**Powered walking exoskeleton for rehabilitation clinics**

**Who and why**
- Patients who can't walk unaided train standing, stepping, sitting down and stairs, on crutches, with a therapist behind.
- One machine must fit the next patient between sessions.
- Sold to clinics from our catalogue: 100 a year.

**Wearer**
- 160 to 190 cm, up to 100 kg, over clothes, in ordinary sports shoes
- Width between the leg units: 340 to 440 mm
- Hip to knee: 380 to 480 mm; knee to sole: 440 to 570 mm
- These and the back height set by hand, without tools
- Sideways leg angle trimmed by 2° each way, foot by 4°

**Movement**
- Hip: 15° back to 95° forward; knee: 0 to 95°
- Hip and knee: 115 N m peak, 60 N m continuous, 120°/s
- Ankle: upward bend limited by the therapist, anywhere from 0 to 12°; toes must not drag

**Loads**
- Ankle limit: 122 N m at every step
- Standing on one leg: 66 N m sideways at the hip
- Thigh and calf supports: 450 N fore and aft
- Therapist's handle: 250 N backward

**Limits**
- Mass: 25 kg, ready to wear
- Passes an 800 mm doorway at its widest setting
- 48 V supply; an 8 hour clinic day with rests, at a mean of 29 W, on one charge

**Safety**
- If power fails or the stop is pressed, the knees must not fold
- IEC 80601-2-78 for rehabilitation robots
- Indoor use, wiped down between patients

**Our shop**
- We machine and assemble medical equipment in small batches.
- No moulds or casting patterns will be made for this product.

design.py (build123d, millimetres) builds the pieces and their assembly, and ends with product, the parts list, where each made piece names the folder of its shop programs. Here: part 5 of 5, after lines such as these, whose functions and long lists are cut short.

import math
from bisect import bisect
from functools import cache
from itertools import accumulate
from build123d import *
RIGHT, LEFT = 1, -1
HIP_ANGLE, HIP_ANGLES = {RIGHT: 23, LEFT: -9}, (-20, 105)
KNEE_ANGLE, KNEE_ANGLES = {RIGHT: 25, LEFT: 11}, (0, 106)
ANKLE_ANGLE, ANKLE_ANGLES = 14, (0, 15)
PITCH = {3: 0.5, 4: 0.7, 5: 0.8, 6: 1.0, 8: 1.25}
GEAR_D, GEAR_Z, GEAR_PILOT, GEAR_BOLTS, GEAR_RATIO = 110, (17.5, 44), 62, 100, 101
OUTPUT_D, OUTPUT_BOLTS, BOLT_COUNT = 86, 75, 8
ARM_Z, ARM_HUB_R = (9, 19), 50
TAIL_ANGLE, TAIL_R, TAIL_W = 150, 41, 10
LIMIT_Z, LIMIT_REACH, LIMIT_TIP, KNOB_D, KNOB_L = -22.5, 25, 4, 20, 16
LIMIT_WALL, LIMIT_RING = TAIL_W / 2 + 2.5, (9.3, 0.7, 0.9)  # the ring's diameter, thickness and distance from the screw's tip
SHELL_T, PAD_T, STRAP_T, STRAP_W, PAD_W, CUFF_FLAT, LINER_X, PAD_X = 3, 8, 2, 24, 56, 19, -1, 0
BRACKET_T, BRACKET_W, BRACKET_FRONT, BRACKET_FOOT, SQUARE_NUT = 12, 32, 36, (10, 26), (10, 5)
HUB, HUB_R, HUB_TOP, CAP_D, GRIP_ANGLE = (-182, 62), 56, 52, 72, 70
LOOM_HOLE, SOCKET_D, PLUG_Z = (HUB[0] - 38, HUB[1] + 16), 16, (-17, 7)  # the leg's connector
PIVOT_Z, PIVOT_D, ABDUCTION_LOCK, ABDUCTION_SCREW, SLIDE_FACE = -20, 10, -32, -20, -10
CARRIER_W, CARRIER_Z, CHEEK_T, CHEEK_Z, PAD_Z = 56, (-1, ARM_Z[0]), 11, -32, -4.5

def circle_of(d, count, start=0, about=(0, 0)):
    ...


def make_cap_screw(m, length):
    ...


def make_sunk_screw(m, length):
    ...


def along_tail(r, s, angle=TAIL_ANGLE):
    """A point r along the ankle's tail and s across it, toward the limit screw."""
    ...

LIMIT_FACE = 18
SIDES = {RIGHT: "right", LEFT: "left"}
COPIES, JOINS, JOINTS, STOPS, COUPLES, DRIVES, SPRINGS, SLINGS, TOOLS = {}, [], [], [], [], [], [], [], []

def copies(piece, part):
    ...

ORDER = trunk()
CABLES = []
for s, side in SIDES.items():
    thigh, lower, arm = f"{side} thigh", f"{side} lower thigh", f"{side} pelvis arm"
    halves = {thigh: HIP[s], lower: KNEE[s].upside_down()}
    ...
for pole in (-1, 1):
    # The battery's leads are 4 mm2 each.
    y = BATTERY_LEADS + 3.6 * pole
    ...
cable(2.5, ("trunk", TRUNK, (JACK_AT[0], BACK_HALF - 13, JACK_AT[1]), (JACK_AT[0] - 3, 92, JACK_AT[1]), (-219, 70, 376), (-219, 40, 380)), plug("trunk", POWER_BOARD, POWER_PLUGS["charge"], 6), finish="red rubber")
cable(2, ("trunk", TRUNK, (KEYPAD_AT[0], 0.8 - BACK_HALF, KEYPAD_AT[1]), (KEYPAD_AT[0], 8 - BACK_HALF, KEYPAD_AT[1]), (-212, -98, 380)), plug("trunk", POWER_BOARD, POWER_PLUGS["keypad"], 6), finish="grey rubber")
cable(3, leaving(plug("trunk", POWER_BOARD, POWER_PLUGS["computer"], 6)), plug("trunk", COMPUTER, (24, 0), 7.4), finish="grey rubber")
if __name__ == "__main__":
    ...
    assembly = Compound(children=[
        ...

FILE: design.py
        *copies("Cap screw M3x16", make_cap_screw(3, 16)),  # Cap screw M3x16
        *copies("Cap screw M5x50", make_cap_screw(5, 50)),  # Cap screw M5x50
        *copies("Cap screw M6x25", make_cap_screw(6, 25)),  # Cap screw M6x25
        *copies("Sunk screw M3x10", make_sunk_screw(3, 10)),  # Sunk screw M3x10
        *copies("Sunk screw M3x12", make_sunk_screw(3, 12)),  # Sunk screw M3x12
        *copies("Sunk screw M3x14", make_sunk_screw(3, 14)),  # Sunk screw M3x14
        *copies("Sunk screw M4x12", make_sunk_screw(4, 12)),  # Sunk screw M4x12
        *copies("Sunk screw M4x16", make_sunk_screw(4, 16)),  # Sunk screw M4x16
        *copies("Sunk screw M4x20", make_sunk_screw(4, 20)),  # Sunk screw M4x20
        *copies("Sunk screw M5x14", make_sunk_screw(5, 14)),  # Sunk screw M5x14
        *copies("Sunk screw M5x16", make_sunk_screw(5, 16)),  # Sunk screw M5x16
        *copies("Sunk screw M5x20", make_sunk_screw(5, 20)),  # Sunk screw M5x20
        *copies("Sunk screw M5x25", make_sunk_screw(5, 25)),  # Sunk screw M5x25
        *copies("Sunk screw M5x30", make_sunk_screw(5, 30)),  # Sunk screw M5x30
        *copies("Sunk screw M5x40", make_sunk_screw(5, 40)),  # Sunk screw M5x40
    ])

    BLACK_METAL, BLACK_PAINT, BLACK_CLOTH = "#1d1d23 anodised aluminium", "#22232b paint", "#1f1e23 rubber"
    GEAR = "strain wave reducer size 25, 100:1, with crossed roller bearing and lip seal, 67 N m rated, 157 peak"
    MOTOR = "frameless brushless motor 69 x 10, 48 V 250 W, 0.66 N m, 3500 rpm"
    BRAKE = "spring-applied brake 48 V 6 W, 1.2 N m"
    RATCHET, BELT = "ladder strap {} x {} with ratchet buckle", "webbing belt 38 x 660 with ratchet buckle and hook-and-loop ends"
    IDLER, HARNESS = "belt idler 26 x 9 on an eccentric bush, 3 throw, for an M5 screw", "webbing 25 x 350 with ladder lock and side-release buckle"
    CAM, DOWEL = "cam clamping lever M{}x{}", "hardened dowel pin ISO 8734 {}x{}"
    CONNECTOR = "keyed push-pull connector M16, 60 V, 2 x 25 A and 3 signal contacts"

    def made(name, material, finish, **more):
        return {"folder": name.lower().replace(" ", "_"), "material": material, "finish": finish, **more}

    def bought(name, finish, grams, **more):
        return {"bought": name, "finish": finish, "grams": grams, **more}

    def screw(name, finish="blackened steel"):
        return {"bought": name, "finish": finish}

    def tapped_holes(m, at, z0, z1):
        return [{"male": False, "d": m, "pitch": PITCH[m], "from": [x, y, z0], "to": [x, y, z1]} for x, y in at]

    def stud_thread(m, z0, z1):
        return [{"male": True, "d": m, "pitch": PITCH[m], "from": [0, 0, z0], "to": [0, 0, z1]}]

    MATERIALS = {
        ("aluminium 7075-T6", BLACK_METAL): ["Housing", "Mirrored housing", "Slide bar", "Knee arm", "Shank rail", "Shank slide", "Right ankle housing",
            "Left ankle housing", "Ankle lid", "Rocker", "Insole plate", "Rod clamp", "Right pelvis arm", "Left pelvis arm", "Hub carrier", "Width slide",
            "Cuff bracket", "Cuff arm"],
        ("aluminium 6061-T6", BLACK_METAL): ["Motor cap", "Guide shoe", "Lock plate", "Crossmember", "Handle bridge", "Handle tube", "Mast", "Shoulder slide",
            "Mast core", "Cuff guide", "Calf shell", "Thigh shell"],
        ("aluminium 7075-T6", "aluminium"): ["Gear pulley", "Motor pulley"],
        ("alloy steel 42CrMo4", "blackened steel"): ["Input shaft", "Motor shaft", "Lock nut plate", "Length nut", "Right stirrup", "Left stirrup"],
        ("FR4", "green plastic"): ["Motor board", "Power board"],
        ("stainless steel 304", "stainless steel"): ["Hub spindle"],
        ("PA12", BLACK_PAINT): ["Right hip cover", "Left hip cover", "Right knee cover", "Left knee cover", "Right hip inner cover", "Left hip inner cover",
            "Right knee inner cover", "Left knee inner cover", "Shin cover", "Right arm cover", "Left arm cover", "Hub cap", "Pelvis cover", "Right handle head",
            "Left handle head", "Mast cap", "Back cover", "Battery lid", "Tablet cradle"],
        ("structural steel S355", "blackened steel"): ["Cuff rod"],
        ("PA12", "#22232b plastic"): ["Battery tray", "Cable spool", "Loom tray"],
        ("steel C45", "blackened steel"): ["Limit screw"],
        ("spring steel", "steel"): ["Toe spring", "Lock spring"],
        ("foam", BLACK_CLOTH): ["Calf liner", "Thigh liner", "Shin pad", "Thigh pad", "Belly pad", "Shoulder pad", "Back pad", "Sacrum pad", "Spine pad", "Yoke pad"],
        ("fabric", BLACK_CLOTH): ["Shoulder strap", "Corset", "Seat belt", "Belly band"],
        ("fabric", "#3a393f rubber"): ["Strap tab", "Belly binding", "Binding tab", "Corset stay"],
        ("aluminium 5052-H32", BLACK_METAL): ["Channel floor", "Shoulder plate", "Back plate", "Lumbar plate", "Arm lid"],
    }
    PIECES = {name: made(name, *look) for look, names in MATERIALS.items() for name in names}
    PIECES.update({
        "Gear case": bought(GEAR, "steel", 430, threads=tapped_holes(4, circle_of(GEAR_BOLTS, BOLT_COUNT, 180 / BOLT_COUNT), GEAR_Z[1], GEAR_Z[1] - 10)),
        "Gear output": bought(GEAR, "steel", 350, threads=tapped_holes(5, circle_of(OUTPUT_BOLTS, BOLT_COUNT), GEAR_Z[0], GEAR_Z[0] + 10)),
        "Wave generator": bought(GEAR, "steel", 110),
        "Gear seal": bought(GEAR, "black rubber", 3, material="rubber NBR"),
        "Gear O ring": {"bought": "ORING 89.5x1.5", "material": "rubber NBR"},
        "Stator": bought(MOTOR, "copper", 160),
        "Rotor": bought(MOTOR, "blackened steel", 65),
        "Brake": bought(BRAKE, "zinc steel", 140),
        "Brake disc": bought(BRAKE, "steel", 12),
        "Motor encoder ring": bought("magnetic code ring 36 mm, 64 poles", "blackened steel", 9),
        "Motor encoder head": bought("off-axis magnetic encoder board 5 V, 17 bit", "green plastic", 6),
        "Joint encoder ring": bought("absolute magnetic code ring 93 mm", "blackened steel", 30),
        "Joint encoder head": bought("absolute encoder read head 5 V, 19 bit", "black plastic", 5),
        "Belt": bought("toothed belt HTD 320-5M-9", "black rubber", 11, material="rubber CR"),
        "Idler stud": bought(IDLER, "steel", 12),
        "Idler roller": bought(IDLER, "steel", 14),
        "Bearing outer ring": {"bought": "BEARING 6800"},
        "Bearing inner ring": {"bought": "BEARING 6800"},
        "Cam stud": bought(CAM.format(6, 20), "stainless steel", 14, threads=stud_thread(6, 0, -20)),
        "Cam handle": bought(CAM.format(6, 20), BLACK_METAL, 14),
        "Cuff cam stud": bought(CAM.format(6, 80), "stainless steel", 26, threads=stud_thread(6, -60, -80)),
        "Cuff cam handle": bought(CAM.format(6, 80), BLACK_METAL, 14),
        "Square nut": bought("square nut DIN 557 M6", "zinc steel", 2.8, threads=tapped_holes(6, [(0, 0)], 0, SQUARE_NUT[1])),
        "Circlip": bought("circlip DIN 471 12x1", "blackened steel", 0.5, material="spring steel", flexible=True),
        "Limit ring": bought("retaining ring DIN 6799 4", "blackened steel", 0.2, material="spring steel", flexible=True),
        "Wave washer": bought("wave spring washer 16.5 x 18.7 x 0.2 for a 19 mm bearing", "steel", 0.1, material="spring steel", flexible=True),
        "Bearing shim": bought("outer-ring shim 16.5 x 18.7 x 0.9 for a 19 mm bearing, from a set in steps of 0.05", "steel", 0.4),
        "Long cam stud": bought(CAM.format(8, 75), "blackened steel", 42, threads=stud_thread(8, -50, -75)),
        "Long cam handle": bought(CAM.format(8, 75), BLACK_METAL, 36),
        "Ankle bush": bought("plain bush 10x12, PTFE-lined bronze", "bronze", 4, material="phosphor bronze"),
        "Shoe upper": bought("sports shoe size 42", "#a9a7ab plastic", 110, material="fabric"),
        "Shoe sole": bought("sports shoe size 42", "white plastic", 150, material="foam"),
        "Grommet": bought("cable grommet 13 x 16 x 3", "black rubber", 1, material="rubber CR"),
        "Tube bush": bought("rubber cable bush 14 x 20 x 6", "black rubber", 1, material="rubber CR"),
        "Rod plug": bought("tube plug 16 x 2.5", "black plastic", 2, material="PA6"),
        "Shin strap": bought(RATCHET.format(STRAP_W, 400), BLACK_CLOTH, 23, material="TPU"),
        "Shin buckle": bought(RATCHET.format(STRAP_W, 400), BLACK_METAL, 24),
        "Thigh strap": bought(RATCHET.format(STRAP_W, 430), BLACK_CLOTH, 25, material="TPU"),
        "Thigh buckle": bought(RATCHET.format(STRAP_W, 430), BLACK_METAL, 24),
        "Belly strap": bought(BELT, BLACK_CLOTH, 50, material="fabric"),
        "Belly buckle": bought(BELT, BLACK_METAL, 45),
        "Strap slider": bought(BELT, "blackened steel", 14),
        "Shoulder webbing": bought(HARNESS, "#3a393f rubber", 7, material="fabric"),
        "Shoulder buckle": bought(HARNESS, "black plastic", 9, material="acetal (POM)"),
        "Grip": bought("ribbed grip for 25 mm tube", "#35353b rubber", 70, material="rubber EPDM"),
        "Thumb button": bought("sealed push button 12 mm, 5 V", "black plastic", 4),
        "Keypad": bought("film keypad with charge display 5 V", "#18222c plastic", 4),
        "Stop button": bought("emergency stop button 16 mm, 2 NC, 60 V 1 A", "#c0281e plastic", 22, threads=[{"male": True, "d": 16, "pitch": 1, "from": [0, 0, 0], "to": [0, 0, -12]}]),
        "Stop button nut": bought("panel nut M16x1", "black plastic", 2, threads=[{"male": False, "d": 16, "pitch": 1, "from": [0, 0, 0], "to": [0, 0, 4]}]),
        "Charge socket": {"bought": "JACK 5.5x2.1"},
        "Socket nut": {"bought": "ISO4035 M8x1"},
        "Battery": bought("lithium-ion battery 13S2P of 21700 cells, 48 V 10 Ah 45 A, with 50 A fuse, protection board and thermistor", "#2a5fa8 plastic", 2100),
        "Computer": bought("single-board computer 5 V 6 W with CAN, radio and inertial sensor", "green plastic", 70),
        "Brake resistor": bought("power resistor TO-247, 22 ohm 100 W", "black plastic", 6),
        "Tablet": bought("7 inch tablet, wireless, with its own cell", "#2c2c31 plastic", 270),
        "Cuff spacer": bought("spacer sleeve 6.4 x 12 x 20", BLACK_METAL, 5, material="aluminium 6061-T6"),
        "Shoulder post": bought("spacer sleeve 5.3 x 10 x 26", BLACK_METAL, 4, material="aluminium 6061-T6"),
        "Pulley washer": bought("large washer ISO 7093 M4", "zinc steel", 0.8),
        "Ring washer": bought("stainless finishing washer 3.2 x 14", "stainless steel", 1.1),
        "Standoff": {"bought": "STANDOFF M3x8"},
        "Insert": {"bought": "INSERT M3x5"},
        "Lock nut M3": {"bought": "ISO10511 M3"},
        "Lock nut M5": {"bought": "ISO7040 M5"},
        "Stop pin": bought(DOWEL.format(10, 30), "steel", 18.5),
        "Ankle pin": bought(DOWEL.format(10, 22), "steel", 13.5),
        "Eversion pin": bought(DOWEL.format(6, 55), "steel", 12),
        "Abduction pin": bought(DOWEL.format(10, 45), "steel", 28),
        "Hub dowel": {"bought": "ISO2338 8x20"},
        "Spring pin": bought("spring pin ISO 8752 3x22", "blackened steel", 0.8),
        "Cap pin": bought("spring pin ISO 8752 3x40", "blackened steel", 1.5),
        "Rivet 4x5": {"bought": "RIVET 4x5"},
        "Tapping screw": screw("TAPPING 2.9x9.5"),
        "Short tapping screw": screw("TAPPING 2.9x6.5"),
        "Bright screw M3x10": screw("ISO7380 M3x10", "stainless steel"),
        "Bright sunk screw M8x20": screw("ISO10642 M8x20", "stainless steel"),
        "Shank cam stud": bought(CAM.format(6, 25), "stainless steel", 12, threads=stud_thread(6, 0, -25)),
        "Shank cam washer": bought(CAM.format(6, 25), "stainless steel", 3),
        "Shank cam handle": bought(CAM.format(6, 25), BLACK_METAL, 14),
        "Long cam washer": bought(CAM.format(8, 75), "blackened steel", 6),
        "Friction washer": bought("friction lining washer 16 x 6.4 x 1", "black plastic", 0.4, material="phenolic laminate"),
        "Drag screw": bought("set screw M4x6 with nylon tip", "blackened steel", 0.4, threads=stud_thread(4, 0, -5)),
        "Abduction screw": screw("ISO4026 M8x20", "stainless steel"),
        "Corset washer": bought("large washer ISO 7093 M5", "stainless steel", 1.5),
        "Leg socket": bought(CONNECTOR, "zinc steel", 12, threads=[{"male": True, "d": SOCKET_D, "pitch": 1, "from": [0, 0, ARM_Z[0]], "to": [0, 0, ARM_Z[1]]}]),
        "Leg plug": bought(CONNECTOR, "black plastic", 16),
        "Leg socket nut": bought("brass panel nut M16x1", "brass", 4, threads=[{"male": False, "d": SOCKET_D, "pitch": 1, "from": [0, 0, 0], "to": [0, 0, 4]}]),
        "Rocker dowel": bought(DOWEL.format(4, 14), "steel", 1.4),
        "Lid dowel": bought(DOWEL.format(4, 10), "steel", 1),
        "Rivet 4x6": {"bought": "RIVET 4x6"},
    })
    for kind, standard in (("Button", "ISO7380"), ("Sunk", "ISO10642"), ("Cap", "ISO4762")):
        PIECES.update({name: screw(f"{standard} {name.split()[-1]}") for name in COPIES if name.startswith(f"{kind} screw")})
    PIECES["Limit screw"]["threads"] = stud_thread(8, 3, LIMIT_REACH - 3)
    PIECES["Hub spindle"]["threads"] = stud_thread(8, *CARRIER_Z)
    for name in ("Right ankle housing", "Left ankle housing"):
        z = LIMIT_Z if name.startswith("Right") else -LIMIT_Z
        PIECES[name]["threads"] = [{"male": False, "d": 8, "pitch": PITCH[8], "from": [*along_tail(TAIL_R, LIMIT_FACE), z], "to": [*along_tail(TAIL_R, LIMIT_WALL), z]}]
    PIECES["Hub carrier"]["threads"] = tapped_holes(8, [(0, HUB[1])], *CARRIER_Z) + tapped_holes(8, [(0, ABDUCTION_SCREW)], PAD_Z, CARRIER_Z[1])

    BODIES = {"trunk": []}
    for piece, row in COPIES.items():
        for k, (link, _) in enumerate(row):
            BODIES.setdefault(link, []).append(f"{piece}-{k + 1}")

    def stride(right, left, seconds):
        """Hip, knee and ankle angles of both legs, from the straight leg."""
        move = {}
        for s, angles in ((RIGHT, right), (LEFT, left)):
            for name, angle, drawn in zip(("hip", "knee", "ankle"), angles, (HIP_ANGLE[s], KNEE_ANGLE[s], ANKLE_ANGLE)):
                move[f"{SIDES[s]} {name}"] = angle - drawn
        return {"move": move, "seconds": seconds}

    product = {
        "name": "EA-II lower-limb walking exoskeleton",
        "yearly": 100,
        "pieces": PIECES,
        "bodies": BODIES,
        "joins": JOINS,
        "joints": JOINTS,
        "stops": STOPS,
        "couples": COUPLES,
        "springs": SPRINGS,
        "slings": SLINGS,
        "drives": DRIVES,
        "tools": TOOLS,
        "balances": True,  # it walks; the wearer keeps the balance, on crutches
        "cables": CABLES,
        "order": ORDER,
        "tolerances": {"together": [["Right ankle housing", "Ankle lid"], ["Left ankle housing", "Ankle lid"]]},
        "show": [
            stride((22, 24, 14), (32, 72, 14), 0.7),
            stride((14, 16, 14), (42, 24, 6), 0.6),
            stride((-9, 11, 14), (26, 28, 14), 0.7),
            stride((32, 72, 14), (26, 28, 14), 0.7),
            stride((42, 24, 6), (10, 12, 14), 0.6),
            stride((23, 25, 14), (-9, 11, 14), 0.7),
            stride((23, 25, 14), (88, 90, 14), 1.2),
            stride((23, 25, 14), (-9, 11, 14), 1.0),
        ],
        # The watts are the mean of a clinic's day, with its rests: 468 Wh last the 8 hours even when worn to 80%.
        "spec": {"grams": 25000, "volts": 48, "watts": 29, "run_hours": 8, "loads": [
            {"joint": "right hip", "newton_metres": 115}, {"joint": "right knee", "newton_metres": 115}, {"joint": "right ankle", "newton_metres": 122},
            {"on": "Calf shell-1", "newtons": 450, "way": [1, 0, 0]}, {"on": "Thigh shell-1", "newtons": 450, "way": [-1, 0, 0]}, {"on": "Grip-1", "newtons": 250, "way": [-1, 0, 0]}]},
    }
